Fabricators of steel frames and vehicle parts need a six-axis industrial robot arm for arc welding. It stands on a raised cell platform and carries a 500 A water-cooled torch and its wire feeder. Torch cables that hang outside an arm snag on fixtures, so this cable must stay within the arm's outline. A fitter must be able to change it without opening any gearing. The arm works indoors, two shifts a day, in dust and spatter.

The maker is a machine builder with no gear grinder. Tooling for the whole arm may cost €80,000.

| Need | Target or limit |
|---|---|
| Volume | 400 a year |
| Load on the tool face, torch included | 50 kg |
| Reach, waist axis to wrist centre | 1,900 mm or more |
| Travel: waist / shoulder | ±170° / 90° back, 135° forward |
| Travel: elbow, from a level forearm over an upright lower arm | 80° down, 150° up |
| Travel: forearm roll / wrist bend / tool turn | ±360° / ±125° / ±360° |
| Speed, in the same order | 160, 125, 123, 250, 250, 350°/s |
| Repeatability | ±0.2 mm |
| Mass | 650 kg at most |
| Supply | three-phase 400 V, 9 kW at most |
| Works cost, without cabinet, torch and feeder | €22,000 at most |
| Safety | ISO 10218-1; waist, shoulder and elbow are stopped mechanically at full speed and load |
| Tool face | ISO 9409-1-80-6-M8 |
| Platform | eight M20 bolts from below and two 12 mm pins, on a 360 mm circle |
| Torch cable | 22 mm thick, plug 28 mm across; the torch is live and must be insulated from the arm |

---

**What 50 kg at full stretch asks for**

I number the axes J1 to J6 from the waist to the tool. The links are 200 mm forward to the shoulder, 900 mm for the lower arm, then 250 mm up and 1,035 mm along the forearm. The wrist centre reaches 200 + 900 + √(250² + 1,035²) = 2,165 mm. At the 1,900 mm asked for, the elbow is still about 60° from straight, so the arm keeps its freedom there.

Stretched out, the tool face is 2.12 m from the shoulder axis. The load alone takes 50 × 9.81 × 2.12 = 1,040 N m. With the arm's own weight I estimate 3,230 N m at J2 and 1,100 N m at J3. These two figures size the machine.

**One arm beside the shoulder, no link, no balancer**

A parallel link would let the elbow motor stand low on the turret. But the elbow must turn through 230°, and a parallelogram locks before 180°. A spring balancer would relieve J2, but a reducer rated at 3,700 N m already holds the 3,230 N m, so I save the spring and its pivots.

The lower arm stands wholly to the right of the shoulder. The elbow and forearm can then swing past it, while the load stays in the machine's middle plane. The J2 and J3 motors sit on the left, in line with their reducers.

**A 28 mm plug through two wrist joints**

A compact in-line wrist would drive J5 and J6 by shafts nested round the torch cable. With a liner, they would have to share the 9 mm of radius between a 30 mm cable way and the 48 mm bore of J4's reducer. The cable would also have to bend inside a closed head.

I choose a fork. Its arms are 168 mm apart, and the wrist housing swings between them with 5 mm of room on each side. The J5 and J6 motors lie about 440 and 540 mm behind the bend axis and drive belts under side covers. About 450 mm of torch cable lies free between the arms to take up the bend.

The cable's guides are at least 30 mm wide, but in J4's liner three motor cables lie beside it and leave 29 mm. Plastic liners, a guide tube and a bell mouth keep it off the metal in J4 and J6. The feeder rides behind the elbow on the J4 axis, so the cable enters straight.

The fork has a price. J6's drive crosses the J5 axis through mitre gears, so its motor must also turn whenever J5 bends.

**Torque, axis by axis**

Motor figures are rated torque times ratio, before losses. The lower, continuous rating is what motor and reducer can both bear.

- J1: 18.6 × 34.86 × 79/25 = 2,050 N m, rated 1,600. The stretched, loaded arm holds about 2.9 kJ at 160°/s, which means 744 kg m². The 4,000 N m peak brings it to speed in 0.5 s.
- J2: 35 × 139 = 4,870 N m, rated 3,700, needs 3,230.
- J3: 14.3 × 145.61 = 2,080 N m, rated 1,220, needs 1,100.
- J4: 3.18 × 59 × 77/33 = 438 N m, rated 340, needs about 115.
- J5: 3.18 × 101 = 321 N m, rated 200. A load centred 200 mm from the axis needs 50 × 9.81 × 0.2 = 98.
- J6: 3.18 × 81 × 48/40 = 309 N m, rated 125. That holds 50 kg centred 250 mm off the axis.

The main bearings inside the reducers carry the links. Only J5 has a second support, a ball bearing on a trunnion in the far arm of the fork.

J4's motor stands 140 mm off its axis. A plain gear pair at that distance would need 84 and 196 teeth at module 1, and would run at 25 m/s. An idler lets me use 33 and 77 teeth at 10 m/s.

**Iron up to the elbow, aluminium beyond**

J3 has only 120 N m to spare. At the wrist centre, 1.065 m out, 12 kg would use that up. Forearm tube, fork, covers and wrist housing are therefore A356. Base, turret, lower arm and elbow housing are ductile iron, where stiffness is worth more than weight.

At its narrowest the lower arm is about 160 by 103 mm with 15 mm walls, a section modulus near 200,000 mm³. A hit on J2's stop, 97 kN at 178 mm, puts up to 17,300 N m on it, or about 86 MPa. The same moment loads the hardest-pulled foot bolt with 4 × 17,300 / (8 × 0.36) = 24.0 kN, little for an M20. J2's lug is worse off: its 47 by 39 mm neck, 21 mm from the blow, sees about 170 MPa. The drawing must name an iron that yields well above that.

There are nine castings, so each has under €9,000 of the tooling budget. That suits patterns and core boxes for sand casting, not steel dies. The shapes carry about 2° of draft and about 4 mm of stock on machined faces. Steel plates are laser-cut, and shafts, hubs and most plastic guides are turned. The S-shaped guide tube and the waist's dust cap are laser-sintered in nylon and need no tool.

**Gears without a gear grinder**

Case-hardened gears distort in the quench and need grinding. Mine are of tempered 42CrMo4, finish-hobbed and plasma-nitrided, with their seats ground last, true to the teeth. The ground mitre gears are bought as matched pairs.

The spur pair at J1 sits ahead of the reducer, which divides its play. 0.08 mm at a 98.75 mm radius, over 34.86, becomes 0.05 mm at the wrist centre.

**Stops that give way once**

At J1 a soft steel bar drops through the turret's deck and meets a lug on the base. It bends at about 75 kN and should take the arm's 2.9 kJ within 15°. At J2 a lug crushes a steel cup end on. With a 2.5 mm wall it would take, by my estimate, 67 kN over 33 mm, or 2.2 kJ. That only matches the motion of the loaded arm and its motor; the arm's weight adds up to 3,230 × 0.033 / 0.178 = 600 J. The crushing load grows with the wall's thickness to the power of 1.5, so I make the wall 3.2 mm. It takes 67 × (3.2 / 2.5)^1.5 = 97 kN over about 32 mm, or 3.1 kJ against the 2.8 kJ of both. At J3 a mild steel pin at each end of the travel bends. All are renewed from outside, and the castings should stay elastic.

**Cables that twist, loop and coil**

J1's reducer is hollow, so three cables rise through the waist and twist in a standing loop. A hose carries the arm's harness up the lower arm and loops out round the elbow. At J4, three 6 mm cables lie round a fixed mandrel in about 8.4 turns at a mean radius of 50.5 mm. One turn either way moves them between 50.5 × 8.4/9.4 = 45 mm and 50.5 × 8.4/7.4 = 57 mm.

A laminate flange insulates the torch. No screw or dowel reaches through it.

**Building and servicing**

The turret goes onto the base with its reducer and is bolted from below. Then come the waist and shoulder drives and the lower arm. Elbow, wrist and fork are built on the bench and bolted on whole. The J5 and J6 motors slide 10 mm toward the wrist to take their belts, then back to tension them.

J1 to J4 have grease nipples and drains. The torch cable comes out forward with the torch off and the feeder in place. J1's lip seal is the awkward job, since the turret must be lifted for it.

**Against the brief**

- Load: the static torques are met with the load centred at the tool face, with 11% in hand at J3 and 15% at J2. A centre 120 / (50 × 9.81) = 0.24 m ahead of the face uses up J3's margin, so the whole load's centre must stay well short of that. The rest of the load path is to be tested.
- Reach: met, 2,165 mm against 1,900.
- Travel: the stops of J1 to J3 lie one or two degrees beyond the ranges asked for. J4 to J6 are limited by software alone. All is to be tested with the cables in, above all the torch cable's slack at 125° of bend and its twist when J4 and J6 turn the same way.
- Speed: to be tested under the 9 kW cap, which leaves only 2.0 kW for losses when J2 lifts the stretched load. That asks for 78% efficiency from mains to arm, which drive, motor and reducer seldom reach together. J2 must then lift more slowly and miss its 125°/s, unless the buyer allows more power. The motors must run at up to about twice their rated speed, 5,740 rpm at J4.
- Repeatability: to be tested.
- Mass: met by estimate, 561 kg against 650.
- Supply: 400 V is met. At full speed J1's peak torque alone would take 4,000 × 2.79 = 11.2 kW. The controller therefore caps all drives together, so that the whole draw stays within 9 kW, losses included, and J1's start takes a little over 0.5 s. The draw is to be tested. Lifting the stretched load at 125°/s takes 3,230 × 2.18 = 7.0 kW at J2, more than its motor's 5.5 kW rating, so such lifts must be short, and the controller slows the other axes, and J2 as far as the cap demands.
- Volume: sand casting, turning and laser cutting suit 400 a year. The shop's capacity is to be tested.
- Works cost: not costed; quotes must settle it before release. Sand castings, one motor type for J4 to J6 and one shaft used three times serve it.
- Tooling: not costed; the pattern maker must price it. Sand patterns serve it.
- ISO 10218-1: the arm is to be tested as a whole. The stops' energies are only calculated, and only at J1 and J2. J3's must still be worked out, and its pins made thicker if they fall short.
- Two shifts, dust and spatter: gear life is to be tested. Gear rooms are sealed and the side covers have gaskets.
- Tool face and platform: met, with six M8 and an 8 mm pin on 80 mm, and eight M20 from below and two 12 mm pins on 360 mm.
- Torch cable: the plug has 1 mm to spare, but only while the three motor cables lie against the wall of J4's liner. Nothing in the model holds them there yet, so a holder must be added. Changing it from the front, and its staying within the outline at full bend, are to be tested. The plastic liners depend on the torch's water cooling, so a flow switch must stop the arc.
- Insulation: to be tested.

design.py (build123d, millimetres) builds the pieces and their assembly, and ends with product, the parts list, where each made piece names the folder of its shop programs. Its other words: bodies: what moves as one, the first standing still; joins: how the copies of a body hold; joints: a tree, each at 0 in the pose drawn; couples: gears, screws, belts and cables; cables: drawn only; order: each copy with the way it comes from, and how far; show: about six seconds of the product at work; stands: false if it is held, hung or bolted down; mounted: what a wall, door or bench holds; yearly: how many are made in a year; spec: the ratings, loads, sizes and flows of such a product; drives: what moves each axis; tools: tool points with their payload; unit: two parts of one bought reducer or screw. Part 1 of 5:

FILE: design.py
"""Six-axis industrial arm with a forked hollow wrist, carrying an arc welding torch and its wire feeder."""

import functools
import math
from bisect import bisect
from collections import namedtuple
from itertools import accumulate, chain

from build123d import *


# ------------------------------------------------------------------ kinds of machined feature
# Each lies along the z axis of its joint, and is cut from "top" toward "floor".

Bolts = namedtuple("Bolts", "size points")
Bore = namedtuple("Bore", "d top floor at lead", defaults=((0, 0), 0))
Pocket = namedtuple("Pocket", "length width radius top floor at")
Tapped = namedtuple("Tapped", "bolts top floor drill", defaults=(None,))  # drill: where the core hole ends, if it breaks through
Drilled = namedtuple("Drilled", "bolts top floor seat well", defaults=(None, None))  # seat: floor of the counterbore; well: its diameter, if it takes a washer
Reamed = namedtuple("Reamed", "bolts top floor")
Groove = namedtuple("Groove", "circles top floor")  # for an O-ring that runs round two overlapping (radius, centre) circles
Keyseat = namedtuple("Keyseat", "d width start end")
Gear = namedtuple("Gear", "module teeth start end")
Motor = namedtuple("Motor", "flange plate body length cap cap_length spigot bolts shaft shaft_length end_screw o_ring plug")
Reducer = namedtuple("Reducer", "case output input case_bolts output_bolts seat head face o_ring face_ring")
Ball = namedtuple("Ball", "bore outside width inner outer")
Plug = namedtuple("Plug", "thread pitch across length")
Stop = namedtuple("Stop", "d head depth buffer lug")  # a buffered pin, the depth of its seat, and the lug that meets it
Clip = namedtuple("Clip", "groove free_edge thick lug")  # a circlip: the diameters of its groove and of its other edge, and the height of its lugs


def polar(radius, angle, at=(0, 0)):
    return (at[0] + radius * math.cos(math.radians(angle)), at[1] + radius * math.sin(math.radians(angle)))


def circle_of(size, across, count, start=0, at=(0, 0)):
    return Bolts(size, tuple(polar(across / 2, start + 360 * k / count, at) for k in range(count)))


def grid_of(size, xs, ys):
    return Bolts(size, tuple((x, y) for x in xs for y in ys))


def moved_to(bolts, at):
    return Bolts(bolts.size, tuple((x + at[0], y + at[1]) for x, y in bolts.points))


def stop_seat(stop, at, face, way):
    """The bored seat of a stop pin, and the thread under it."""
    floor = face + way * stop.depth
    return Bore(stop.d, face, floor, at, 0.5), Tapped(Bolts(STOP_SCREW, (at,)), floor, floor + way * STOP_THREAD)


def zero_notch(radius, angle, top, floor, at=(0, 0)):
    """A notch for the mastering gauge, from radius outward along x or y."""
    size = (NOTCH_WIDTH, NOTCH_LENGTH) if angle % 180 else (NOTCH_LENGTH, NOTCH_WIDTH)
    return Pocket(*size, NOTCH_WIDTH / 2 - 0.001, top, floor, polar(radius + NOTCH_LENGTH / 2, angle, at))


def inset_points(points, by):
    """The inner corners of a counter-clockwise line, moved inward."""
    out = []
    for before, here, after in zip(points, points[1:], points[2:]):
        way = ((Vector(here) - Vector(before)).normalized() + (Vector(after) - Vector(here)).normalized()).normalized()
        out.append((here[0] - way.Y * by, here[1] + way.X * by))
    return out


# ------------------------------------------------------------------ standard parts

PITCH = {3: 0.5, 4: 0.7, 5: 0.8, 6: 1, 8: 1.25, 10: 1.5, 12: 1.75, 14: 1.5, 16: 2, 20: 2.5}  # M14 is the fine thread of the screw plugs
TAP_DRILL = {3: 2.5, 4: 3.3, 5: 4.2, 6: 5, 8: 6.8, 10: 8.5, 12: 10.2, 14: 12.5, 16: 14, 20: 17.5}
CLEARANCE = {3: 3.4, 4: 4.5, 5: 5.5, 6: 6.6, 8: 9, 10: 11, 12: 13.5, 16: 17.5}
COUNTERBORE = {4: 8, 5: 10, 6: 11, 8: 15, 16: 26}
HEAD = {3: (5.5, 2.5), 4: (7, 3), 5: (8.5, 4), 6: (10, 5), 8: (13, 6), 10: (16, 8), 12: (18, 10), 16: (24, 14)}  # ISO 4762: head, key
KEY = {12: (4, 2.5, 1.8), 15: (5, 3, 2.3), 19: (6, 3.5, 2.8), 24: (8, 4, 3.3), 28: (8, 4, 3.3), 42: (12, 5, 3.3)}  # DIN 6885: width, depth in shaft, in hub
KEY[60] = (6, 3.5, 2.8)  # under the standard's size, for the thin wall of J4's hollow input
WASHER = {5: (5.3, 10, 1), 6: (6.4, 12, 1.6), 8: (8.4, 16, 1.6), 10: (10.5, 20, 2)}  # ISO 7089: bore, across, thick
DRILL_POINT = 140
FIT, PILOT_FIT = 0.04, 0.16  # play of a hub, and of a large pilot in its milled seat; bought pilots are h7 in an H7 seat, drawn under size
RING_PROUD, RING_FLOAT = 0.2, 0.5  # how far a bearing's outer ring stands out of its seat, to be clamped; end play of one that slides in it
STOCK = 4  # machining allowance on castings
DRAFT = 2
# Cut edges that a hand meets are chamfered. Round the milled faces of castings they are broken, which is left undrawn
EDGE_CHAMFER, EDGE_BREAK = 0.5, 0.3
GREASE_THREAD = 6  # DIN 71412 nipples and their drain plugs
PORT_THREAD, PORT_PLUG, PORT_WASHER, PORT_FACE_D = 14, (19, 3, 12, 6), (14.2, 18, 1.5), 24  # screw plug DIN 908: its collar's diameter and height, thread's length, key
BEARING_6002, BEARING_6816, BEARING_6902, BEARING_6909 = Ball(15, 32, 9, 20.4, 21), Ball(80, 100, 10, 87, 93), Ball(15, 28, 7, 19.2, 19.8), Ball(45, 68, 12, 53, 60)
BEARING_CLIP, J4_CLIP, TRUNNION_CLIP = Clip(33.7, 27, 1.2, 5.4), Clip(57, 68, 2, 7.4), Clip(42.5, 52, 1.75, 6.7)  # DIN 472 - 32, DIN 471 - 60, DIN 471 - 45
# Mastering: with the lower arm upright and the rest level and straight, the two notches of each axis line up and take a gauge blade.
NOTCH_WIDTH, NOTCH_LENGTH = 6, 24
SMALL_RING, LARGE_RING = (47, 1.5), (73, 1.5)  # O-rings in flat faces: bore, cord
CORD, GROOVE_WIDTH, GROOVE_DEPTH, GROOVE_CORNER = 1.5, 2, 1.15, 8  # O-rings in milled grooves, squeezed by 23%
DRAIN_WASHER, EARTH_WASHER, LOCK_WASHER = (6.2, 10, 1), (6.4, 11, 0.7), (8.7, 13.5, 2.5)  # bore, across, thick

PLUG_J2, PLUG_LARGE, PLUG_SMALL = Plug(40, 1.5, 50, 80), Plug(23, 1, 28, 46), Plug(15, 1, 18, 22)  # M40, M23 and M15 hybrid plugs
# The shafts of the J1 to J4 motors stand in grease: an oil seal in each flange keeps it from windings, brake and encoder
MOTOR_J1 = Motor(180, 18, 176, 180, 112, 34, 114.3, circle_of(12, 200, 4, 45), 28, 36, 6, (122, 3), PLUG_LARGE)  # ordered with a short shaft
MOTOR_J2 = MOTOR_J1._replace(length=250, cap=144, cap_length=56, shaft=42, shaft_length=113, end_screw=10, plug=PLUG_J2)
MOTOR_J3 = Motor(130, 14, 122, 195, 112, 36, 110, circle_of(8, 145, 4, 45), 24, 65, 8, (116, 2.5), PLUG_LARGE)
MOTOR_WRIST = Motor(80, 8, 78, 164, 58, 30, 70, circle_of(6, 90, 4, 45), 19, 35, 5, LARGE_RING, PLUG_SMALL)
END_WASHER = {4: (16, 3), 5: (25, 3.5), 6: (36, 4)}  # countersunk shaft end washers by their screw: across, thick
SPIGOT_LENGTH, SHAFT_COLLAR = 3, 6

# ------------------------------------------------------------------ axes and pose

SHOULDER_REACH, SHOULDER_HEIGHT, LOWER_ARM, ELBOW_RISE, FOREARM, FLANGE_FACE = 200, 320, 900, 250, 1035, 160
LEAN, DIP, BEND, TWIST = 14, 11, 40, 6  # lower arm back from upright, forearm below level, wrist bent down, flange turned
J1_RANGE, J2_RANGE, J3_RANGE, J4_RANGE, J5_RANGE, J6_RANGE = 170, (-135, 90), (-80, 150), 360, 125, 360  # from upright and level

# The links' frames have x along the link, y up and z to the robot's right. ALONG turns z onto x, for what is round about J4 and J6.
ALONG = Rot(0, 90, 0)
FLIP = Rot(180, 0, 0)
WAIST = Location()
SHOULDER = Plane(origin=(0, -SHOULDER_REACH, SHOULDER_HEIGHT), x_dir=(0, -1, 0), z_dir=(-1, 0, 0)).location
ARM = SHOULDER * Rot(0, 0, 90 + LEAN)
ELBOW = ARM * Pos(LOWER_ARM, 0) * Rot(0, 0, -90 - LEAN - DIP)
J4_AXIS = Pos(0, ELBOW_RISE) * ALONG
ROLL = ELBOW * J4_AXIS
FORK = ELBOW * Pos(FOREARM, ELBOW_RISE)
WRIST = FORK * Rot(0, 0, -BEND)
HAND = WRIST * ALONG
TOOL = HAND * Rot(0, 0, TWIST)

# ------------------------------------------------------------------ J1: base and turret
# Outlines of round things are (diameter, z) corners.

J1 = Reducer(
    case=[(261, 52), (280, 52), (280, 89), (347, 89), (347, 112), (300 - PILOT_FIT, 112), (300 - PILOT_FIT, 139), (298, 140), (251, 140), (251, 129.8), (233, 129.8), (233, 61), (261, 61)],
    output=[(75, 46.5), (77, 45), (258, 45), (260 - PILOT_FIT, 46), (260 - PILOT_FIT, 60), (232, 60), (232, 130), (250, 130), (250, 138), (137, 138), (137, 112), (75, 112)],
    input=[(72, 113), (136, 113), (136, 142), (90 - FIT, 142), (90 - FIT, 145), (72, 145)],
    case_bolts=circle_of(12, 322, 16, 11.25), output_bolts=Bolts(16, tuple(polar(102, a + b) for a in range(45, 360, 90) for b in (-15, 15))), seat=112, head=89, face=45, o_ring=(293, 4.5, 128), face_ring=None)
J1_PINION, J1_WHEEL = Gear(2.5, 25, 24, 45), Gear(2.5, 79, 142, 160)  # the pinion is measured from its motor's face
J1_MOTOR_AT, J1_MOTOR_FACE = (0, J1_PINION.module * (J1_PINION.teeth + J1_WHEEL.teeth) / 2), 186
J1_WHEEL_BOLTS, J1_BEARING, J1_SEAL = circle_of(6, 116, 8), 162, (68, 90, 8)
J1_TUBE_BOLTS, J1_TUBE_FOOT, J1_TUBE_TOP, J1_TUBE_BORE = grid_of(5, (-38, 38), (-22, 22)), 34, 190, 60
J1_TUBE_RING, J1_TUBE_LAND, J1_TUBE_GROOVE = (70, 3), (74.6, 58), (51, 55)  # seals the tube in the carrier's bore
J1_LINER_BORE, J1_LINER_COLLAR, J1_LINER_TOP = 54, 63, 204  # keeps the cables off the steel
# J1's stop is a soft steel bar that drops through the turret's deck, and meets a lug on the base. At full speed and reach with 50 kg it bends,
# and takes the arm's 2.9 kJ within 15 degrees at about 75 kN; the castings stay elastic. Two screws on top free it, to be checked or renewed.
J1_STOP_RADIUS, J1_BAR_THICKNESS, J1_BAR_HEAD, J1_BAR_SCREWS = 190, 25, (152, 45), (-60, 60)
J1_BAR, J1_BAR_FILLET, J1_BAR_RELIEF = [(21, 45), (21, 70), (34, 110), (44, 155), (64, 172)], 30, 3  # (width, z) from the tip up
J1_LUG, J1_LUG_RADIUS = (58, 32), 185  # as high as the drum, and one with its wall
J1_DRAIN_AT, J1_DRAIN_HEIGHT, J1_DRAIN_RING = (-104, 20), 16, (11, 1.5)  # spent grease leaves through the carrier, and out at the drum's side
J1_DRAIN, J1_DOWEL = Bolts(8, (J1_DRAIN_AT,)), circle_of(8, 208, 1)  # the dowel lets the carrier down only with its drain over the base's
J1_CARRIER_HOLES = [Drilled(J1_DRAIN, J1.face, J1_WHEEL.start), Bore(J1_DRAIN_RING[0] + 2 * CORD, J1.face, J1.face + GROOVE_DEPTH, J1_DRAIN_AT), Reamed(J1_DOWEL._replace(size=8.5), J1.face, J1.face + 9)]

BASE_D, BASE_HEIGHT, BASE_WALL, BASE_FLOOR, BASE_BOSS = 444, 70, 11, 32, 290
BASE_PAD, BASE_PAD_ANGLE = (44, 3, 16), -103  # low on the drum's front: width, how far it stands out, height
BOX_WIDTH, BOX_REAR, BOX_TOP, BOX_WALL, BOX_FLOOR = 250, 350, 66, 18, 13  # connector box
TRENCH_WIDTH, TRENCH_LENGTH, TRENCH_HEIGHT, TRENCH_AT, OPENING, OPENING_MIDDLE = 64, 314, 28, (0, 133), (206, 42), 35
TRENCH_ROOF, TRENCH_WELL_D, TRENCH_COVER, TRENCH_COVER_CORNER, TRENCH_COVER_AT = 12, 70, (96, 346, 3), 12, (0, 128)
TRENCH_BOLTS, TRENCH_SINK_D = grid_of(4, (-41, 41), (-30, 120, 215)), 9
SHEET, SHEET_CORNER, CONNECTOR_PLATE, BOX_LID, BOX_LID_AT = 2, 6, (BOX_WIDTH, 60), (BOX_WIDTH, 122), (0, 289)
REAR = Plane(origin=(0, 0, OPENING_MIDDLE), x_dir=(-1, 0, 0), z_dir=(0, 1, 0)).location
BOX_SCREW_X, LID_SCREW_Y, PLATE_SCREW_Y = (-116, 116), (240, 320), (-18, 18)
SOCKET_X, SOCKET_FLANGE, SOCKET_CUTOUT, SOCKET_BOLTS = (-52, 52), (98, 38), (72, 30), grid_of(4, (-43, 43), (-12, 12))
BOARD_SIZE, BOARD_THICKNESS, BOARD_CORNER, BOARD_AT = (96, 46), 1.6, 2, (0, 264)
BOARD_PLUGS, CELL_PEGS = ((-26, -16), (26, -16)), Bolts(2.6, ((-23.25, 16), (23.25, 4)))  # pegs of an AA holder
BOARD_BOLTS, BOARD_HOLE, STANDOFF, STANDOFF_D = grid_of(3, (-43, 43), (-18, 18)), 3.2, 8, 4.2
EARTH_AT, EARTH_FACE, EARTH_BOSS_D, EARTH_LUG = (91, 248), 30, 40, (12, 1, 5.5, 18)  # the lug's eye, thickness, barrel and length
# The three cables lie loose from the clamp in the box, up the J1 axis and over a standing loop, to the turret's clamps: 0.95 m or more for J1's 170 degrees.
HARNESS, HARNESS_HEIGHT = ((14, 0), (18, -21), (18, 21)), 17  # (diameter, x) of the cables in the trench
HARNESS_RISERS, HARNESS_PLAY = ((0, 10), (-11, -8), (11, -8)), 1  # where they pass the dust cap
DUST_CAP = [(66, 196), (78, 196), (78, 200), (72, 200), (72, 210), (68, 212), (0, 212), (0, 206), (66, 206)]  # turns over the liner's collar
DUST_CAP_BOLTS, DUST_CAP_FOOT_D, DUST_CAP_SEAT = grid_of(4, (-45, 45), (30,)), 12, DUST_CAP[2][1]
SADDLE, SADDLE_Y, SADDLE_FACE, SADDLE_TOP = (96, 14), 244, BOX_FLOOR - 3, 29  # clamps the cables where they leave the box
SADDLE_BOLTS = grid_of(5, (-41, 41), (SADDLE_Y,))

ANCHORS = Tapped(circle_of(20, 360, 8, 22.5), 0, BASE_FLOOR + 6, BASE_FLOOR + 10)  # bolted from under the platform
BASE_DOWELS = Reamed(circle_of(12, 360, 2), 0, 15)  # for the platform's two locating pins
BASE_SIDE = Plane(origin=(0, J1_DRAIN_AT[1], J1_DRAIN_HEIGHT), x_dir=(0, 1, 0), z_dir=(-1, 0, 0)).location
BASE_DRAIN_FACE = Bore(PORT_FACE_D, BASE_D / 2 + 1, BASE_D / 2 - 5)
BASE_DRAIN = Tapped(Bolts(PORT_THREAD, ((0, 0),)), BASE_DRAIN_FACE.floor, BASE_DRAIN_FACE.floor - 14, -J1_DRAIN_AT[0] - 6)
BASE_DRAIN_SHAFT = Drilled(J1_DRAIN, J1.face, J1_DRAIN_HEIGHT)
BASE_CARRIER_DOWEL = Reamed(J1_DOWEL, J1.face, J1.face - 9)
BASE_COVER_RECESS = Pocket(TRENCH_COVER[0] + 1, TRENCH_COVER[1] + 1, TRENCH_COVER_CORNER, 0, TRENCH_COVER[2] + 0.3, TRENCH_COVER_AT)
BASE_COVER_HOLES = Tapped(TRENCH_BOLTS, BASE_COVER_RECESS.floor, BASE_COVER_RECESS.floor + 11)
BASE_NOTCH = zero_notch(213, 0, BASE_HEIGHT + 1, BASE_HEIGHT - 5)
BASE_CARRIER_HOLES = Drilled(J1.output_bolts, 0, J1.face, 20)
BASE_SADDLE_POCKET = Pocket(SADDLE[0] + 6, SADDLE[1] + 32, 9, BOX_FLOOR + 2, SADDLE_FACE, (0, SADDLE_Y + 14))
BASE_SADDLE_HOLES = Tapped(SADDLE_BOLTS, BASE_COVER_RECESS.floor, BOX_FLOOR + 2, BOX_FLOOR + 4)
BASE_EARTH_FACE = Pocket(EARTH_BOSS_D, EARTH_BOSS_D, 9, EARTH_FACE + STOCK + 1, EARTH_FACE, (EARTH_AT[0] - 9, EARTH_AT[1] + 9))
BASE_EARTH_HOLE = Tapped(Bolts(6, (EARTH_AT,)), EARTH_FACE, EARTH_FACE - 11)
BASE_BOSS_FACE = Bore(BASE_BOSS + 10, 56, 50)
BASE_SEAT = Bore(260, BASE_BOSS_FACE.floor, J1.face, lead=1)
BASE_TUBE_SEAT = Bore(102, J1.face, J1_TUBE_FOOT, lead=0.5)
BASE_TUBE_HOLES = Tapped(J1_TUBE_BOLTS, J1_TUBE_FOOT, J1_TUBE_FOOT - 12)
BASE_LID_FACE = Pocket(BOX_WIDTH + 60, 160, 25, BOX_TOP + 8, BOX_TOP, (0, BASE_D / 2 + 82))
BASE_LID_HOLES = Tapped(grid_of(5, BOX_SCREW_X, LID_SCREW_Y), BOX_TOP, BOX_TOP - 11)
BASE_OPENING = Pocket(*OPENING, 9, BOX_REAR, BOX_REAR - 20, (0, 0))
BASE_PLATE_HOLES = Tapped(grid_of(5, BOX_SCREW_X, PLATE_SCREW_Y), BOX_REAR, BOX_REAR - 11)

SKIRT_D, SKIRT_BOTTOM, SKIRT_INSIDE = 456, 74, 428
DISH = [(SKIRT_D - 8, SKIRT_BOTTOM - STOCK), (SKIRT_D, 100), (SKIRT_D - 4, 128), (416, 152), (330, 170), (220, 179), (0, 183)]
DISH_ROOM = [(SKIRT_INSIDE, SKIRT_BOTTOM - STOCK - 6), (SKIRT_INSIDE - 4, 116), (394, 138), (358, 146), (352, J1.seat - STOCK), (292, J1.seat - STOCK), (290, 152),
             (220, 160), (200, 166), (134, 166), (122, J1_BEARING), (92, J1_BEARING), (92, 168), (80, 170), (80, 200)]
MOTOR_PAD_D, SEAL_BOSS_D = 236, 124
PINION_WELL_D, PINION_WELL_FLOOR, PINION_WELL_WALL = 122, 139, 10  # its floor shuts the grease room off from the skirt
MARK_LUG = (30, 14, 98, 134)  # over the zero notch: width, height, from, to
TURRET_RIM_FACE = Bore(SKIRT_D + 10, SKIRT_BOTTOM - STOCK - 2, SKIRT_BOTTOM)
TURRET_J1_FACE = Bore(358, J1.seat - STOCK - 1, J1.seat)
TURRET_J1_SEAT = Bore(300, J1.seat, 142, lead=1)
TURRET_J1_BEARING = Bore(BEARING_6816.outside, J1_BEARING, J1_BEARING + BEARING_6816.width + RING_FLOAT, lead=0.5)
TURRET_J1_HOLES = Tapped(J1.case_bolts, J1.seat, J1.seat + 20)
TURRET_BAR_FACE = Pocket(J1_BAR_THICKNESS + 22, J1_BAR_HEAD[0] + 24, 9, J1_MOTOR_FACE + 6, J1_MOTOR_FACE, (J1_STOP_RADIUS + 7, 0))
TURRET_BAR_SLOT = Pocket(J1_BAR_THICKNESS + 6, J1_BAR[-1][0] + 1, 9.5, J1_MOTOR_FACE, 121, (J1_STOP_RADIUS, 0))
TURRET_BAR_SEAT = TURRET_BAR_SLOT._replace(radius=4.5, floor=J1_BAR[-1][1] - 5)
TURRET_BAR_EXIT = TURRET_BAR_SLOT._replace(top=TURRET_J1_FACE.top, floor=TURRET_BAR_SLOT.floor + 1)
TURRET_BAR_HOLES = Tapped(grid_of(12, (J1_STOP_RADIUS,), J1_BAR_SCREWS), J1_MOTOR_FACE, J1_MOTOR_FACE - 28)
TURRET_CAP_HOLES = Tapped(DUST_CAP_BOLTS, J1_MOTOR_FACE, J1_MOTOR_FACE - 8)
TURRET_J1_NOTCH = zero_notch(217, 0, SKIRT_BOTTOM, SKIRT_BOTTOM + 5)
TURRET_PAD_FACE = Bore(MOTOR_PAD_D + 2, J1_MOTOR_FACE + 12, J1_MOTOR_FACE, J1_MOTOR_AT)
TURRET_SEAL_SEAT = Bore(J1_SEAL[1], TURRET_J1_BEARING.floor, J1_MOTOR_FACE - 3, lead=1)
TURRET_J1_MOTOR_SEAT = Bore(MOTOR_J1.spigot, J1_MOTOR_FACE, 178, J1_MOTOR_AT, 1)
TURRET_J1_MOTOR_HOLES = Tapped(moved_to(MOTOR_J1.bolts, J1_MOTOR_AT), J1_MOTOR_FACE, J1_MOTOR_FACE - 15)  # blind, so that no grease passes
TURRET_J1_GREASE = Tapped(grid_of(GREASE_THREAD, (102,), (J1_MOTOR_AT[1] - 34,)), J1_MOTOR_FACE, J1_MOTOR_FACE - 10, 146)
HOSE_D, CLAMP_BOLTS, CLAMP_RING, PAIR_D, PAIR_RING = 38, grid_of(6, (0,), (-12, 12)), (46, 19), 32, (40, 21)  # clamps for the hose, and for two motor cables
HOSE_CLAMP_AT, PAIR_CLAMP_AT = (-134, 82), (113, 72)  # the first's ring lies toward the front, the second's outward
TURRET_CLAMP_FACES = [Pocket(40, 72, 9, J1_MOTOR_FACE + 8, J1_MOTOR_FACE, HOSE_CLAMP_AT), Pocket(104, 40, 9, J1_MOTOR_FACE + 8, J1_MOTOR_FACE, (PAIR_CLAMP_AT[0] + PAIR_RING[0] / 2, PAIR_CLAMP_AT[1]))]
TURRET_CLAMP_HOLES = [Tapped(moved_to(bolts, at), J1_MOTOR_FACE, J1_MOTOR_FACE - 12)
                      for bolts, at in ((CLAMP_BOLTS, HOSE_CLAMP_AT), (Bolts(CLAMP_BOLTS.size, [p[::-1] for p in CLAMP_BOLTS.points]), PAIR_CLAMP_AT))]
# Three threads for eye bolts DIN 580 M16, 700 kg each: one on the shoulder's barrel, two beside the J1 motor.
EYE_THREAD, EYE_DEPTH, EYE_SEAT_D, EYE_RIB = 16, 30, 36, 40
EYES = (((-62, -SHOULDER_REACH), SHOULDER_HEIGHT + 160), ((-128, 180), 184), ((128, 180), 184))  # place and height of the seat
TURRET_EYE_SEATS = [Pocket(EYE_SEAT_D + 8, EYE_RIB + 16, 9, z + 9, z, at) for at, z in EYES]
TURRET_EYE_HOLES = [Tapped(Bolts(EYE_THREAD, (at,)), z, z - EYE_DEPTH) for at, z in EYES]

# ------------------------------------------------------------------ J2: shoulder and lower arm

J2 = Reducer(
    case=[(201, 30), (224, 30), (224, 68), (238, 68), (240 - PILOT_FIT, 69), (240 - PILOT_FIT, 92), (295, 92), (295, 120), (250, 120), (250, 150), (223, 150), (223, 139), (201, 139)],
    output=[(62, 20), (220, 20), (220, 29.8), (200, 29.8), (200, 140), (222 - PILOT_FIT, 140), (222 - PILOT_FIT, 159), (220, 160), (62, 160)],
    input=[(42, -39), (60, -39), (60, 94), (11, 94), (11, 69), (42, 69)],
    case_bolts=circle_of(12, 272, 16, 11.25), output_bolts=circle_of(16, 150, 12, 15), seat=92, head=120, face=160, o_ring=(234, 4, 80), face_ring=LARGE_RING)
J2_MOTOR_FACE = -45
# The barrel and its neck are one outline: (z, barrel's diameter, share of the neck) at each level, from the parting outward.
BARREL = ([(0, 336, 1), (32, 330, 0.97), (64, 317, 0.94), (J2.seat + STOCK, 298, 0.91)], [(0, 336, 1), (-32, 331, 0.78), (-65, 320, 0.44), (-98, 303, 0.16), (-130, 282, 0)])
BARREL_ARC = (-50, 190)
BARREL_ROOM = [(232, J2.seat + STOCK + 1), (232, 52), (280, 34), (288, -8), (268, -18), (106, -18), (106, J2_MOTOR_FACE - STOCK), (290, J2_MOTOR_FACE - STOCK), (258, -140)]
HOOD_RIM = [(175, -54), (40, -56), (-80, -86), (-220, -126)]  # (forward, z): the hood reaches further over the motor at the rear
NECK = [(-153, -84), (-143, -140), (-132, -190), (-76, -212), (0, -212), (44, -198), (70, -162)]
# J2's stops are soft steel cups that a lug on the arm crushes end on: about 97 kN over 32 mm, or 3.1 kJ. The loaded arm and its motor bring 2.2 kJ at full speed, and the arm's weight 0.6.
# The front cup lies on a post in the neck, the rear one stands on a pillar on the deck. Post, pillar and lug stay elastic; one screw frees a cup.
J2_STOP_RADIUS, J2_LUG_ANGLE, J2_LUG_BACKING = 178, -7, (110, 190)  # the arm's wall is thicker behind the lug: diameter, z
J2_LUG = [(44, 36, 6, 100), (47, 39, 7, 140), (74, 68, 22, 170)]  # (length, width, corner, z) from its tip to its root
CUP_D, CUP_WALL, CUP_LENGTH, CUP_FLOOR, CUP_Z, CUP_SCREW, CUP_BUFFER = 35, 3.2, 52, 5, 119, 8, (3, 6)  # the buffer's head and stem
CUP_ANGLE, CUP_SETBACK = 90 + J2_RANGE[0] + J2_LUG_ANGLE - 10, 50  # the lug lies square on the front cup when that is half crushed
POST_D, POST_DEPTH, POST_HEAD, POST_FLAT, POST_PRESS, POST_BOSS_D = 40, 64, (44, 47), 12, 0.06, 64
POST_AT = polar(CUP_SETBACK + POST_FLAT, CUP_ANGLE - 90, polar(J2_STOP_RADIUS, CUP_ANGLE))
PILLAR_D, PILLAR_LENGTH, PILLAR_AT = 44, 75, (-CUP_Z, J2_STOP_RADIUS - SHOULDER_REACH)
# Ribs on the deck carry the pillar, the clamps and J1's stop: (left, right, y, top, height, width)
DECK_RIBS = [(-145, 12, PILLAR_AT[1], 192, 40, 50), (-149, 149, HOSE_CLAMP_AT[1] - 2, 192, 40, 52), (-12, 215, 0, 193, 70, J1_BAR_HEAD[0] + 2)]
TURRET_PILLAR_FACE = Bore(PILLAR_D + 4, J1_MOTOR_FACE + 6, J1_MOTOR_FACE, PILLAR_AT)
TURRET_PILLAR_HOLE = Tapped(Bolts(CUP_SCREW, (PILLAR_AT,)), J1_MOTOR_FACE, J1_MOTOR_FACE - 13)
TURRET_POST_FACE = Bore(POST_HEAD[0] + 6, J2.seat + 2 * STOCK, J2.seat, POST_AT)
TURRET_POST_SEAT = Bore(POST_D, J2.seat, J2.seat - POST_DEPTH - 1, POST_AT, 0.5)
TURRET_J2_FACE = Bore(304, J2.seat + STOCK + 1, J2.seat)
TURRET_J2_SEAT = Bore(240, J2.seat, 66, lead=1)
TURRET_J2_HOLES = Tapped(J2.case_bolts, J2.seat, J2.seat - 25)
TURRET_J2_MOTOR_FACE = Bore(244, J2_MOTOR_FACE - STOCK - 1, J2_MOTOR_FACE)
TURRET_J2_MOTOR_SEAT = Bore(MOTOR_J2.spigot, J2_MOTOR_FACE, -17, lead=1)
TURRET_J2_MOTOR_HOLES = Tapped(MOTOR_J2.bolts, J2_MOTOR_FACE, J2_MOTOR_FACE + 15)
TURRET_J2_GREASE = Tapped(grid_of(GREASE_THREAD, (0,), (106,)), J2_MOTOR_FACE, J2_MOTOR_FACE + 10, -14)
TURRET_J2_NOTCH = zero_notch(143, 0, J2.seat + STOCK, J2.seat - 6)

ARM_MID, ARM_WALL, ARM_FLOOR = 220, 15, 184
ARM_ROWS = [(-136, -136, 136, 160, 284, 3.4, ARM_MID), (40, -134, 134, 160, 288, 3.4, ARM_MID), (160, -116, 116, 163, 290, 3.2, ARM_MID), (320, -96, 96, 166, 288, 3.1, ARM_MID),
            (540, -82, 82, 167, 277, 3.1, ARM_MID), (720, -80, 80, 165, 268, 3.1, ARM_MID), (860, -100, 100, 162, 268, 3.4, ARM_MID), (LOWER_ARM + 102, -102, 102, 162, 268, 3.4, ARM_MID)]
ARM_ENDS = dict(start=(136, "z"), end=(102, "z"))
ARM_ROOM_ROWS = [(128, -104, 104, 177, 275, 3.2, ARM_MID), *((x, y0 + ARM_WALL, y1 - ARM_WALL, z0 + ARM_WALL, z1 - ARM_WALL, n, mid) for x, y0, y1, z0, z1, n, mid in ARM_ROWS[3:6]), (802, -72, 72, 179, 253, 3.2, ARM_MID)]
ARM_HUBS = ((0, 256, 212), (LOWER_ARM, 190, 156))  # x, boss, pocket
ARM_RIM, ARM_GATE = 154, (32, 19)  # the gate leaves a flat pad under the shoulder
WINDOW_D, WINDOW_AT, WINDOW_FACE = 50, ((265, -26), (690, -18)), 165  # the core's two windows
CLAMP_AT, CLAMP_FACE = ((330, 34), (770, 26)), (287, 272)
ARM_RIM_FACES = [Bore(across + 6, ARM_RIM - STOCK - 1, ARM_RIM, (x, 0)) for x, across, _ in ARM_HUBS]
ARM_J2_SEAT = Bore(222, ARM_RIM, J2.face, lead=1)
ARM_J2_FLOOR = Bore(190, ARM_FLOOR + STOCK + 1, ARM_FLOOR)
ARM_J2_HOLES = Drilled(J2.output_bolts, ARM_FLOOR, J2.face)
ARM_WINDOW_FACES = [Bore(WINDOW_D + 14, WINDOW_FACE - 8, WINDOW_FACE, at) for at in WINDOW_AT]
ARM_WINDOW_SEATS = [Bore(WINDOW_D, WINDOW_FACE, WINDOW_FACE + 10, at, 0.5) for at in WINDOW_AT]
ARM_CLAMP_FACES = [Pocket(52, 84, 25, z + 5, z, at) for at, z in zip(CLAMP_AT, CLAMP_FACE)]
ARM_CLAMP_HOLES = [Tapped(moved_to(CLAMP_BOLTS, at), z, z - 12, z - 26) for at, z in zip(CLAMP_AT, CLAMP_FACE)]
ARM_DRAINS = Tapped(grid_of(GREASE_THREAD, (0, LOWER_ARM), (0,)), ARM_FLOOR, ARM_FLOOR - 10, J2.face - 2)
ARM_NOTCHES = [zero_notch(radius, angle, ARM_RIM, ARM_RIM + 6, (x, 0)) for radius, angle, x in ((116, -90, 0), (85, 90, LOWER_ARM))]

# ------------------------------------------------------------------ J3 and J4: elbow

J3 = Reducer(
    case=[(149, 74), (166, 74), (166, 84), (178, 84), (180 - PILOT_FIT, 85), (180 - PILOT_FIT, 102), (221, 102), (221, 124), (182, 124), (182, 151), (161, 151), (161, 141), (149, 141)],
    output=[(38, 66), (162, 66), (162, 73.8), (148, 73.8), (148, 142), (160 - PILOT_FIT, 142), (160 - PILOT_FIT, 159), (158, 160), (38, 160)],
    input=[(24, -19), (36, -19), (36, 100), (15, 100), (15, 63), (9, 63), (9, 41), (24, 41)],
    case_bolts=circle_of(10, 202, 12, 15), output_bolts=circle_of(12, 112, 12, 15), seat=102, head=124, face=160, o_ring=(175, 3, 93), face_ring=SMALL_RING)
# J3's pins are of mild steel, and bend before their seats or the lower arm's lug yield. After a crash, pin and buffer are renewed.
STOP = Stop(25, 29, 44, 35, 38)
J3_LUG_ROOT = [(STOP.lug, 136), (68, 170)]  # past the pins' heads the lug flares into the arm's wall
STOP_HEAD, STOP_SCREW, STOP_SCREW_SEAT, STOP_THREAD, BUFFER_LENGTH, BUFFER_GRIP, LUG_GAP = 4, 6, 16, 11.5, 30, 1, 8
J3_MOTOR_FACE, J3_STOP_RADIUS = -25, 135
J3_STOP_ANGLES = (-90 - J3_RANGE[0] + 17, 270 - J3_RANGE[1] - 17)
J3_STOP_AT, J3_LUG_AT = [polar(J3_STOP_RADIUS, a) for a in J3_STOP_ANGLES], (LOWER_ARM - J3_STOP_RADIUS, 0)
ARM_J3_SEAT = Bore(160, ARM_RIM, J3.face, (LOWER_ARM, 0), 1)
ARM_J3_FLOOR = Bore(134, ARM_FLOOR + STOCK + 1, ARM_FLOOR, (LOWER_ARM, 0))
ARM_J3_HOLES = Drilled(moved_to(J3.output_bolts, (LOWER_ARM, 0)), ARM_FLOOR, J3.face)

J4 = Reducer(  # its hollow input runs in bearings of its own
    case=[(117, 9), (129, 9), (129, 2), (138, 2), (138, 20), (148, 20), (150 - PILOT_FIT, 21), (150 - PILOT_FIT, 40), (181, 40), (181, 60), (146, 60), (146, 78), (129, 78), (129, 69), (117, 69)],
    output=[(93, 0), (128, 0), (128, 8.8), (116, 8.8), (116, 70), (128 - PILOT_FIT, 70), (128 - PILOT_FIT, 85), (126, 86), (48, 86), (48, 21), (99, 21), (99, 11.8), (93, 11.8)],
    input=[(48, -47), (60 - FIT, -47), (60 - FIT, -43.15), (J4_CLIP.groove, -43.15), (J4_CLIP.groove, -41), (60 - FIT, -41), (60 - FIT, -12), (92, -12), (92, 12), (98, 12), (98, 20.8), (48, 20.8)],
    case_bolts=circle_of(8, 165, 12, 15), output_bolts=circle_of(10, 100, 8, 22.5), seat=40, head=60, face=86, o_ring=(145, 3, 30), face_ring=LARGE_RING)
# An idler bridges the 140 mm to the motor, so that the gears stay small: 10 m/s at the teeth, and half the rotor's inertia.
J4_PINION, J4_IDLER, J4_WHEEL = Gear(1, 33, 24, 36), Gear(1, 85, -40, -30), Gear(1, 77, -41, -29)  # the pinion is measured from its motor's face
J4_MOTOR_ANGLE, J4_MOTOR_FACE, GEAR_CASE_REAR, GEAR_ROOM_FLOOR, GEAR_WEB = 13, -4, -60, -28, (104, -10)  # the web's opening and front
J4_IDLER_RADIUS = J4_IDLER.module * (J4_WHEEL.teeth + J4_IDLER.teeth) / 2
J4_IDLER_AT, J4_MOTOR_AT = (polar(J4_IDLER_RADIUS + by, J4_MOTOR_ANGLE) for by in (0, J4_IDLER.module * (J4_IDLER.teeth + J4_PINION.teeth) / 2))
GEAR_CASE_D, GEAR_ROOM_D, MOTOR_EAR, PINION_ROOM_D, PINION_ROOM_AT = 246, 216, 112, 94, polar(114, J4_MOTOR_ANGLE)
J4_KEYSEAT, IDLER_BEARINGS, BEARING_RELIEF, J4_SEAL = Keyseat(60, 6, -38, -18), (-67.5, GEAR_ROOM_FLOOR), 26, (45, 62, 7)
# The cable tube stands still with the cover, so that nothing turns against the motor cables in it.
J4_TUBE_BOLTS, J4_TUBE_BORE, J4_TUBE_FLANGE, J4_TUBE_FRONT = circle_of(4, 66, 4, 45), 40.5, (76, 9), 110
J4_TUBE_RING, J4_TUBE_LAND, J4_TUBE_GROOVE = (49, 2), 52, (-67.5, -64.5)
LID_THICKNESS = 12
LID_BACK = GEAR_CASE_REAR - LID_THICKNESS
J4_TUBE_REAR = LID_BACK - J4_TUBE_FLANGE[1]
LID_BOLTS = Bolts(6, (*(polar(116, a) for a in (50, 95, 140, 185, 230, 275, 335)), *(polar(64, a, J4_MOTOR_AT) for a in (-45, 45))))
LID_DOWELS = Bolts(6, (polar(116, 72), polar(116, 208)))

ELBOW_BARREL = ([(0, 242, 1), (36, 239, 0.985), (72, 236, 0.96), (J3.seat + STOCK, 232, 0.92)], [(0, 242, 1), (-10, 238, 0.96), (-20, 224, 0.86), (J3_MOTOR_FACE - STOCK, 200, 0.7)])
ELBOW_ARC = (160, 320)
ELBOW_ROOM = [(172, J3.seat + STOCK + 1), (172, 66), (200, 52), (204, 12), (180, 0), (102, 0), (102, J3_MOTOR_FACE - STOCK - 1)]
ELBOW_LOBES, ELBOW_LOBE_Z = (((10, 112), 76), ((100, 24), 56)), (6, 48)  # the core reaches into the neck and the nose
ELBOW_NECK = [(126, -38), (158, -4), (158, 42), (122, 86), (74, 134), (42, 180), (16, 212), (-32, 208), (-54, 162), (-70, 114), (-92, 80)]
ROLL_BARREL = [(190, GEAR_CASE_REAR + 10), (188, J4.seat + STOCK)]
BRACKET_PAD, BRACKET_BOLTS = -128, grid_of(8, (-62, -14), (-ELBOW_RISE - 20, -ELBOW_RISE + 20))
ELBOW_J3_FACES = [Bore(240, J3.seat + STOCK + 1, J3.seat), *(Bore(48, J3.seat + STOCK + 1, J3.seat, at) for at in J3_STOP_AT)]
ELBOW_J3_SEAT = Bore(180, J3.seat, 82, lead=1)
ELBOW_J3_HOLES = Tapped(J3.case_bolts, J3.seat, J3.seat - 21)
ELBOW_J3_STOPS = [stop_seat(STOP, at, J3.seat, -1) for at in J3_STOP_AT]
ELBOW_J3_MOTOR_FACE = Bore(216, J3_MOTOR_FACE - STOCK - 1, J3_MOTOR_FACE)  # runs out over the barrel, and leaves no ridge
ELBOW_J3_MOTOR_SEAT = Bore(MOTOR_J3.spigot, J3_MOTOR_FACE, 1, lead=1)
ELBOW_J3_MOTOR_HOLES = Tapped(MOTOR_J3.bolts, J3_MOTOR_FACE, J3_MOTOR_FACE + 18)
ELBOW_J3_GREASE = Tapped(grid_of(GREASE_THREAD, (0,), (76,)), J3_MOTOR_FACE, J3_MOTOR_FACE + 10, 4)
ELBOW_J3_NOTCH = zero_notch(108, 180, J3.seat + STOCK, J3.seat - 6)
ELBOW_CLAMP_AT, SMALL_CABLE_D, ELBOW_CLAMP_RING = (100, 50), 8, (30, 12)  # the black clamp ahead of the J3 motor holds J4's cable
ELBOW_CLAMP_FACE = Pocket(40, 74, 9, J3_MOTOR_FACE - STOCK - 1, J3_MOTOR_FACE, (ELBOW_CLAMP_AT[0], ELBOW_CLAMP_AT[1] + 8))
ELBOW_CLAMP_HOLES = Tapped(moved_to(CLAMP_BOLTS, ELBOW_CLAMP_AT), J3_MOTOR_FACE, J3_MOTOR_FACE + 12)
ELBOW_J4_NOTCH = zero_notch(87, 90, J4.seat, J4.seat - 6)
ELBOW_J4_FACE = Bore(196, J4.seat + 32, J4.seat)
ELBOW_J4_SEAT = Bore(150, J4.seat, 18, lead=1)
ELBOW_J4_HOLES = Tapped(J4.case_bolts, J4.seat, J4.seat - 17)
ELBOW_J4_MOTOR_FACE = Pocket(82, 82, 8, J4_MOTOR_FACE + 8, J4_MOTOR_FACE, J4_MOTOR_AT)
ELBOW_J4_MOTOR_SEAT = Bore(MOTOR_WRIST.spigot, J4_MOTOR_FACE, GEAR_ROOM_FLOOR - 1, J4_MOTOR_AT, 0.5)
ELBOW_J4_MOTOR_HOLES = Tapped(moved_to(MOTOR_WRIST.bolts, J4_MOTOR_AT), J4_MOTOR_FACE, J4_MOTOR_FACE - 12)
ELBOW_COVER_FACES = [Bore(GEAR_CASE_D + 6, GEAR_CASE_REAR - 14, GEAR_CASE_REAR), Pocket(MOTOR_EAR + 90, MOTOR_EAR + 50, 25, GEAR_CASE_REAR - 6, GEAR_CASE_REAR, (J4_MOTOR_AT[0] - 35, J4_MOTOR_AT[1]))]
ELBOW_BRACKET_FACE = Pocket(130, 100, 25, BRACKET_PAD - 6, BRACKET_PAD, (-38, -ELBOW_RISE))
ELBOW_PINION_ROOM = Bore(PINION_ROOM_D, GEAR_CASE_REAR, GEAR_ROOM_FLOOR, PINION_ROOM_AT)
ELBOW_IDLER_SEAT = Bore(BEARING_6002.outside, GEAR_ROOM_FLOOR, IDLER_BEARINGS[1] + BEARING_6002.width, J4_IDLER_AT, 0.5)
ELBOW_IDLER_RELIEF = Bore(BEARING_RELIEF, ELBOW_IDLER_SEAT.floor, ELBOW_IDLER_SEAT.floor + 1, J4_IDLER_AT)
ELBOW_COVER_HOLES = Tapped(LID_BOLTS, GEAR_CASE_REAR, GEAR_CASE_REAR + 14)
ELBOW_COVER_DOWELS = Reamed(LID_DOWELS, GEAR_CASE_REAR, GEAR_CASE_REAR + 10)
ELBOW_BRACKET_HOLES = Tapped(BRACKET_BOLTS, BRACKET_PAD, BRACKET_PAD + 16)
LID_IDLER_SEAT = Bore(BEARING_6002.outside, GEAR_CASE_REAR, IDLER_BEARINGS[0] - RING_FLOAT, J4_IDLER_AT, 0.5)
LID_IDLER_RELIEF = Bore(BEARING_RELIEF, LID_IDLER_SEAT.floor, LID_IDLER_SEAT.floor - 1, J4_IDLER_AT)
LID_GROOVE = Groove(((GEAR_ROOM_D / 2 + 2.4, (0, 0)), (PINION_ROOM_D / 2 + 2.4, PINION_ROOM_AT)), GEAR_CASE_REAR, GEAR_CASE_REAR - GROOVE_DEPTH)
LID_OPENING = Bore(J4_TUBE_LAND, LID_BACK, GEAR_CASE_REAR + 0.5, lead=1)
LID_TUBE_HOLES = Tapped(J4_TUBE_BOLTS, LID_BACK, LID_BACK + 8.2)
LID_HOLES = Drilled(LID_BOLTS, GEAR_CASE_REAR, LID_BACK)
LID_DOWEL_HOLES = Reamed(LID_DOWELS._replace(size=6.03), GEAR_CASE_REAR, LID_BACK - 1)
LID_GREASE = Tapped(grid_of(GREASE_THREAD, (-20,), (84,)), LID_BACK, GEAR_CASE_REAR + 2, GEAR_CASE_REAR + 4)

BRACKET_SHEET, BRACKET_RADIUS, BRACKET_LEG, BRACKET_FOOT, SHELF, SHELF_X, SHELF_Z, SHELF_CORNER = 6, 8, (-30, 100), -36, 135, (-400, -166), (-135, 112), 12
FEEDER_X, FEEDER_TOP, FEEDER_Z, FEEDER_NOSE = (-395, -160), 440, (-132, 45), (36, -132)
FEEDER_INLETS = ((20, 18, (0, 0)), (30, 14, (70, -60)), (10, 22, (10, -60)), *((16, 22, (x, -95)) for x in (10, 40)))  # wire, welding current, gas, water in and out: diameter, length, place about the J4 axis
FEEDER_BOLTS = grid_of(6, (-370, -190), (-105, 20))  # x and z on the shelf
# The junction box sits on the right of the J4 barrel. Its hose leaves ahead of the sector that the lower arm sweeps.
JUNCTION_X, JUNCTION_WIDTH, JUNCTION_Z, JUNCTION_FOOT, JUNCTION_PAD = (8, 88), 116, (100, 154), 6, (36, 96)
JUNCTION_BOLTS = grid_of(6, (20,), (ELBOW_RISE - 36, ELBOW_RISE + 36))
JUNCTION_INLET, JUNCTION_FITTING = (58, ELBOW_RISE), 22
GLAND_D, GLAND_LENGTH, JUNCTION_GLANDS = 16, 14, [(ELBOW_RISE + 18 * (k - 2.5), 140) for k in range(6)]  # for J3, J4, the coil's three and the feeder
ELBOW_JUNCTION_FACE = Pocket(JUNCTION_PAD[0] + 10, JUNCTION_WIDTH + 10, 9, J3.seat + STOCK + 1, JUNCTION_Z[0], (JUNCTION_PAD[0] / 2 + 9, ELBOW_RISE))
ELBOW_JUNCTION_HOLES = Tapped(JUNCTION_BOLTS, JUNCTION_Z[0], JUNCTION_Z[0] - 12)

# ------------------------------------------------------------------ forearm and fork

FORK_REAR, FORK_FLANGE_D, FORK_SPIGOT_D = -700, 188, 130
TUBE_FRONT, TUBE_RIM, TUBE_FLOOR, TUBE_FLANGE = FOREARM + FORK_REAR, J4.face - 5, J4.face + 20, 16
FORK_BOLTS, FORK_DOWEL = circle_of(8, 168, 12, 15), circle_of(8, 168, 1, 90)
TUBE_OUTSIDE = [(150, TUBE_RIM - STOCK - 2), (154, J4.face + 14), (146, 160), (140, 230), (141, 290), (146, TUBE_FRONT - 12)]
TUBE_ROOM = [(48, TUBE_RIM - STOCK - 6), (48, TUBE_FLOOR + STOCK), (122, TUBE_FLOOR + STOCK), (122, TUBE_FRONT + STOCK + 6)]
TUBE_J4_SEAT = Bore(128, TUBE_RIM, J4.face, lead=1)
TUBE_SEAL_SEAT = Bore(J4_SEAL[1], J4.face, TUBE_FLOOR - 3, lead=1)
TUBE_OPENING = Bore(56, TUBE_SEAL_SEAT.floor, TUBE_FLOOR + STOCK + 1)
TUBE_SCREW_SEAT = Bore(121, TUBE_FLOOR + STOCK + 1, TUBE_FLOOR)
TUBE_J4_HOLES = Drilled(J4.output_bolts, J4.face, TUBE_FLOOR)

TUBE_FORK_SEAT = Bore(FORK_SPIGOT_D, TUBE_FRONT, TUBE_FRONT - 8, lead=1)
TUBE_FORK_HOLES = Drilled(FORK_BOLTS, TUBE_FRONT, TUBE_FRONT - TUBE_FLANGE)
TUBE_DOWEL_HOLE = Reamed(FORK_DOWEL._replace(size=8.03), TUBE_FRONT, TUBE_FRONT - 9)
TUBE_NOTCH = zero_notch(68, 90, TUBE_RIM, J4.face)
TUBE_UNDERSIDE = Plane(origin=(0, 0, J4.face + 6), x_dir=(0, 0, 1), z_dir=(0, -1, 0)).location
TUBE_DRAIN_FACE = Bore(16, 80, 73)
TUBE_DRAIN = Tapped(Bolts(GREASE_THREAD, ((0, 0),)), TUBE_DRAIN_FACE.floor, TUBE_DRAIN_FACE.floor - 10, J4_SEAL[1] / 2 - 2)
TUBE_SHOULDER_D, FORK_SPIGOT_LENGTH = 151, 6
TUBE_FLANGE_RIM = [(FORK_FLANGE_D - 2 * EDGE_CHAMFER, TUBE_FRONT), (FORK_FLANGE_D, TUBE_FRONT - EDGE_CHAMFER), (FORK_FLANGE_D, TUBE_FRONT - TUBE_FLANGE + EDGE_CHAMFER), (FORK_FLANGE_D - 2 * EDGE_CHAMFER, TUBE_FRONT - TUBE_FLANGE)]
TUBE_RIM_CHAMFER = [(150, TUBE_RIM), (158, TUBE_RIM + 4)]  # runs out through the cast skin

CHEEK_D, FORK_GAP, FORK_WEB, FORK_SIDE, FORK_RIM, COVER_CEILING, COVER_FACE, COVER_EDGE = 196, 84, 94, 110, 16, 133, 139, 20
FORK_ROOM, CHANNEL_FLOOR = 81, FORK_WEB + STOCK  # half the width of the motors' room; the belt channels' cast floor
GASKET, GASKET_SQUEEZE, GASKET_INSET, GASKET_ARCS = 1, 0.2, 1.5, 40  # under each cover
COVER_RIM = FORK_SIDE + GASKET - GASKET_SQUEEZE
CHEEK_ARC = (100, -128)
ARCH = [polar(CHEEK_D / 2, CHEEK_ARC[0]), (-75, 106), (-140, 129), (-240, 153), (-380, 170), (-500, 174), (-595, 170), (-652, 148), (-668, 102), (-648, 56), (-590, 37), (-450, 29), (-300, 6), (-200, -20), (-125, -48),
        polar(CHEEK_D / 2, CHEEK_ARC[1])]
HUMP = [(0, -7), (40, -5), (80, -2), (FORK_SIDE + 3, 1)]  # (z, inset)
CROTCH, CROTCH_RADIUS, CROTCH_WALL, CABLE_PORT = -372, 50, 10, (50, 26)  # the port's diameter and height
THROAT_ROWS = [(FORK_REAR + 14, -91, 91, -91, 91, 2, 0), (-620, -84, 110, -90, 90, 2.3, 0), (-520, -62, 120, -86, 86, 2.6, 0), (-430, -40, 120, -80, 80, 2.8, 0), (-360, -14, 120, -76, 76, 2.8, 0), (-300, 30, 120, -70, 70, 2.8, 0)]
THROAT_ROOM = [(FORK_REAR - 16, -56, 56, -56, 56, 2, 0), (FORK_REAR + 22, -58, 58, -58, 58, 2, 0), (-620, -73, 100, -79, 79, 2.3, 0), (-520, -51, 110, -75, 75, 2.6, 0), (-430, -29, 110, -69, 69, 2.8, 0), (CROTCH - CROTCH_WALL, -13, 110, -66, 66, 2.8, 0)]
CAP_D, CAP_RIM, CAP_HEIGHT, CAP_BOLTS = 156, 4, 10, circle_of(4, 76, 3)
BELT_PITCH, PULLEY_TEETH, BELT_WIDTH, BELT_EDGE, BELT_LENGTHS, MOTOR_RISE = 5, 30, 15, 104.5, (1050, 1250), 102  # HTD 5M
PULLEY_D, PULLEY_FLANGE_D, BELT_THICKNESS = BELT_PITCH * PULLEY_TEETH / math.pi - 1.14, 52, 1.8
J5_MOTOR_AT, J6_MOTOR_AT = [(-math.sqrt(((length - BELT_PITCH * PULLEY_TEETH) / 2) ** 2 - MOTOR_RISE**2), MOTOR_RISE) for length in BELT_LENGTHS]
SIDES = ((1, J5_MOTOR_AT), (-1, J6_MOTOR_AT))
# The motor slides 10 inward, so that the belt passes the pulley's flange; a spring balance in the hook hole then sets the tension.
MOTOR_PLATE, BELT_SLACK, BELT_TAKE_UP, MOTOR_OPENING, PLATE_HOOK = (148, 84, 6), 10, 2, (100, 86), Bolts(8, ((-62, 0),))
MOTOR_PLATE_BOLTS = Bolts(5, ((-55, -33), (-55, 33), (64, -14), (64, 33)))  # the third stands between the belt's two runs
MOTOR_PLATE_CORNER, MOTOR_PLATE_BORE, MOTOR_PLATE_SLOT, SLIDE_MIDDLE = 10, MOTOR_WRIST.spigot + 0.4, 6, (BELT_SLACK - BELT_TAKE_UP) / 2
HAND_HOLES = {1: (70, 70, 22, (-596, 102)), -1: (66, 66, 12, (-417, 80))}  # under each cover, to the plug of the other side's motor
# Three thin cables (J5's power, J6's power, both encoders) lie in a coil round a mandrel that stands still with the elbow.
# It opens or closes by a turn with J4, between R 45 and R 57.5. It is clamped on the mandrel, and ends in a connector on the fork.
COIL_CABLE_D, COIL_SPACING, COIL_RADIUS, COIL_TURNS, COIL_START, COIL_START_ANGLE = 6, 6.5, 50.5, 8, 146, -60
COIL_CLAMP, COIL_CLAMP_SEAT, COIL_CLAMP_Z, COIL_CLAMP_BOLTS = (32, 22, 12), 39, 141, grid_of(4, (-131,), (-5.5, 5.5))
CONNECTOR, CONNECTOR_Y, CONNECTOR_LEDGE, CONNECTOR_OUTLET, CONNECTOR_BOLTS = (40, 28, 22), 40, 40, (6, 33), grid_of(4, (-14, 14), (48,))
CONNECTOR_HOLES = Drilled(CONNECTOR_BOLTS, -CONNECTOR[2], 0, 5 - CONNECTOR[2])
ON_MANDREL = Rot(0, 0, COIL_START_ANGLE) * ALONG  # z outward through the clamp, x rearward
# The mandrel is cemented on a stem that lines the J4 tube. With the guide tube it leads the torch cable from the feeder to the crotch, apart from motors and coil.
MANDREL_WALL, STEM_D, STEM_Z, CEMENT_GAP, DRUM_D, DRUM_Z = 2, 40, (J4_TUBE_REAR - 2, 322), 0.3, 82, (122, 303)
DRUM_NECK_D, WINDOW_Z, STEM_SIDE = 46, (114, 160), Rot(0, 0, 180) * ALONG
STEM_WINDOW = Pocket(WINDOW_Z[1] - WINDOW_Z[0], 62, 7, DRUM_D / 2, 4, (-sum(WINDOW_Z) / 2, 20))  # the cables' way out
DRUM_FLAT = Pocket(COIL_CLAMP[0] + 10, COIL_CLAMP[1] + 20, 7, DRUM_D / 2, COIL_CLAMP_SEAT, (2 - COIL_CLAMP_Z, 0))
DRUM_HOLES = Tapped(COIL_CLAMP_BOLTS, COIL_CLAMP_SEAT, COIL_CLAMP_SEAT - 14)
STEM_SCREW_AT, STEM_DIMPLE = Rot(0, 0, 90) * Pos(0, 0, (J4_TUBE_REAR + LID_BACK) / 2) * ALONG, Bore(CLEARANCE[4], STEM_D / 2, STEM_D / 2 - 1)  # for a set screw
GUIDE_D, GUIDE_BORE, GUIDE_SOCKET, GUIDE_BEND, GUIDE_NOSE = 36, 31, (STEM_D + 0.8, 13), (-690, -400), -355  # the socket turns on the stem
GROMMET_D, GROMMET_BEAD_D, GROMMET_LIP, GROMMET_GROOVE, RUBBER_GRIP = 58, 53, 3, CROTCH_WALL + 1, 0.4
HUB_D, HUB_FLANGE_D, HUB_FACE, HUB_START = 114, 146, 101, 33
HUB_BOLTS, TRUNNION_BOLTS = (circle_of(6, 132, 8, start) for start in (HUB_START, -HUB_START - BEND))
SIDE_SCREW_INSET, SIDE_SCREW_SEAT = 10, FORK_SIDE + 10
SIDE_BOLTS = Bolts(5, (*(polar(CHEEK_D / 2 - SIDE_SCREW_INSET, a) for a in (-100, -35, 30, 90)), *(inset_points(ARCH, SIDE_SCREW_INSET)[k] for k in (1, 3, 5, 7, 9, 11, 13))))
FORK_TIP = FORK_REAR - FORK_SPIGOT_LENGTH
FORK_TUBE_HOLES = Tapped(FORK_BOLTS, FORK_REAR, FORK_REAR + 20)
FORK_DOWEL_HOLE = Reamed(FORK_DOWEL, FORK_REAR, FORK_REAR + 9)
FORK_CONNECTOR_HOLES = Tapped(CONNECTOR_BOLTS, FORK_TIP, FORK_TIP + 10)
FORK_GAUGE_HOLE = Reamed(Bolts(NOTCH_WIDTH, ((-79, 0),)), CHANNEL_FLOOR + 1, FORK_GAP - 1)  # J5 is mastered by a pin through it, into the wrist's notch
CAP_SEAT = Bore(CAP_D + 2, COVER_FACE + 1, COVER_FACE - 1)
CAP_WELL = Bore(44, CAP_SEAT.floor, COVER_CEILING - 1)  # room for the shaft's end
CAP_HOLES = Drilled(CAP_BOLTS, CAP_SEAT.floor, COVER_CEILING)
CAP_THREADS = Tapped(CAP_BOLTS, 0, 6.2)
COVER_HOLES = Drilled(SIDE_BOLTS, COVER_FACE, COVER_RIM, SIDE_SCREW_SEAT)
FORK_SIDE_FEATURES = {side: [
    Bore(HUB_FLANGE_D + 4, side * (CHANNEL_FLOOR + 1), side * FORK_WEB),
    Bore(HUB_D, side * FORK_WEB, side * (FORK_GAP - 1), lead=1),
    Pocket(MOTOR_PLATE[0] + BELT_SLACK + BELT_TAKE_UP + 1, MOTOR_PLATE[1] + 2, MOTOR_PLATE_CORNER + 1, side * (CHANNEL_FLOOR + 1), side * FORK_WEB, (at[0] + SLIDE_MIDDLE, at[1])),
    Tapped(HUB_BOLTS, side * FORK_WEB, side * (FORK_GAP - 2), side * (FORK_GAP - 4)),
    Tapped(moved_to(MOTOR_PLATE_BOLTS, at), side * FORK_WEB, side * (FORK_WEB - 12)),
    Tapped(SIDE_BOLTS, side * FORK_SIDE, side * (FORK_SIDE - 12))] for side, at in SIDES}
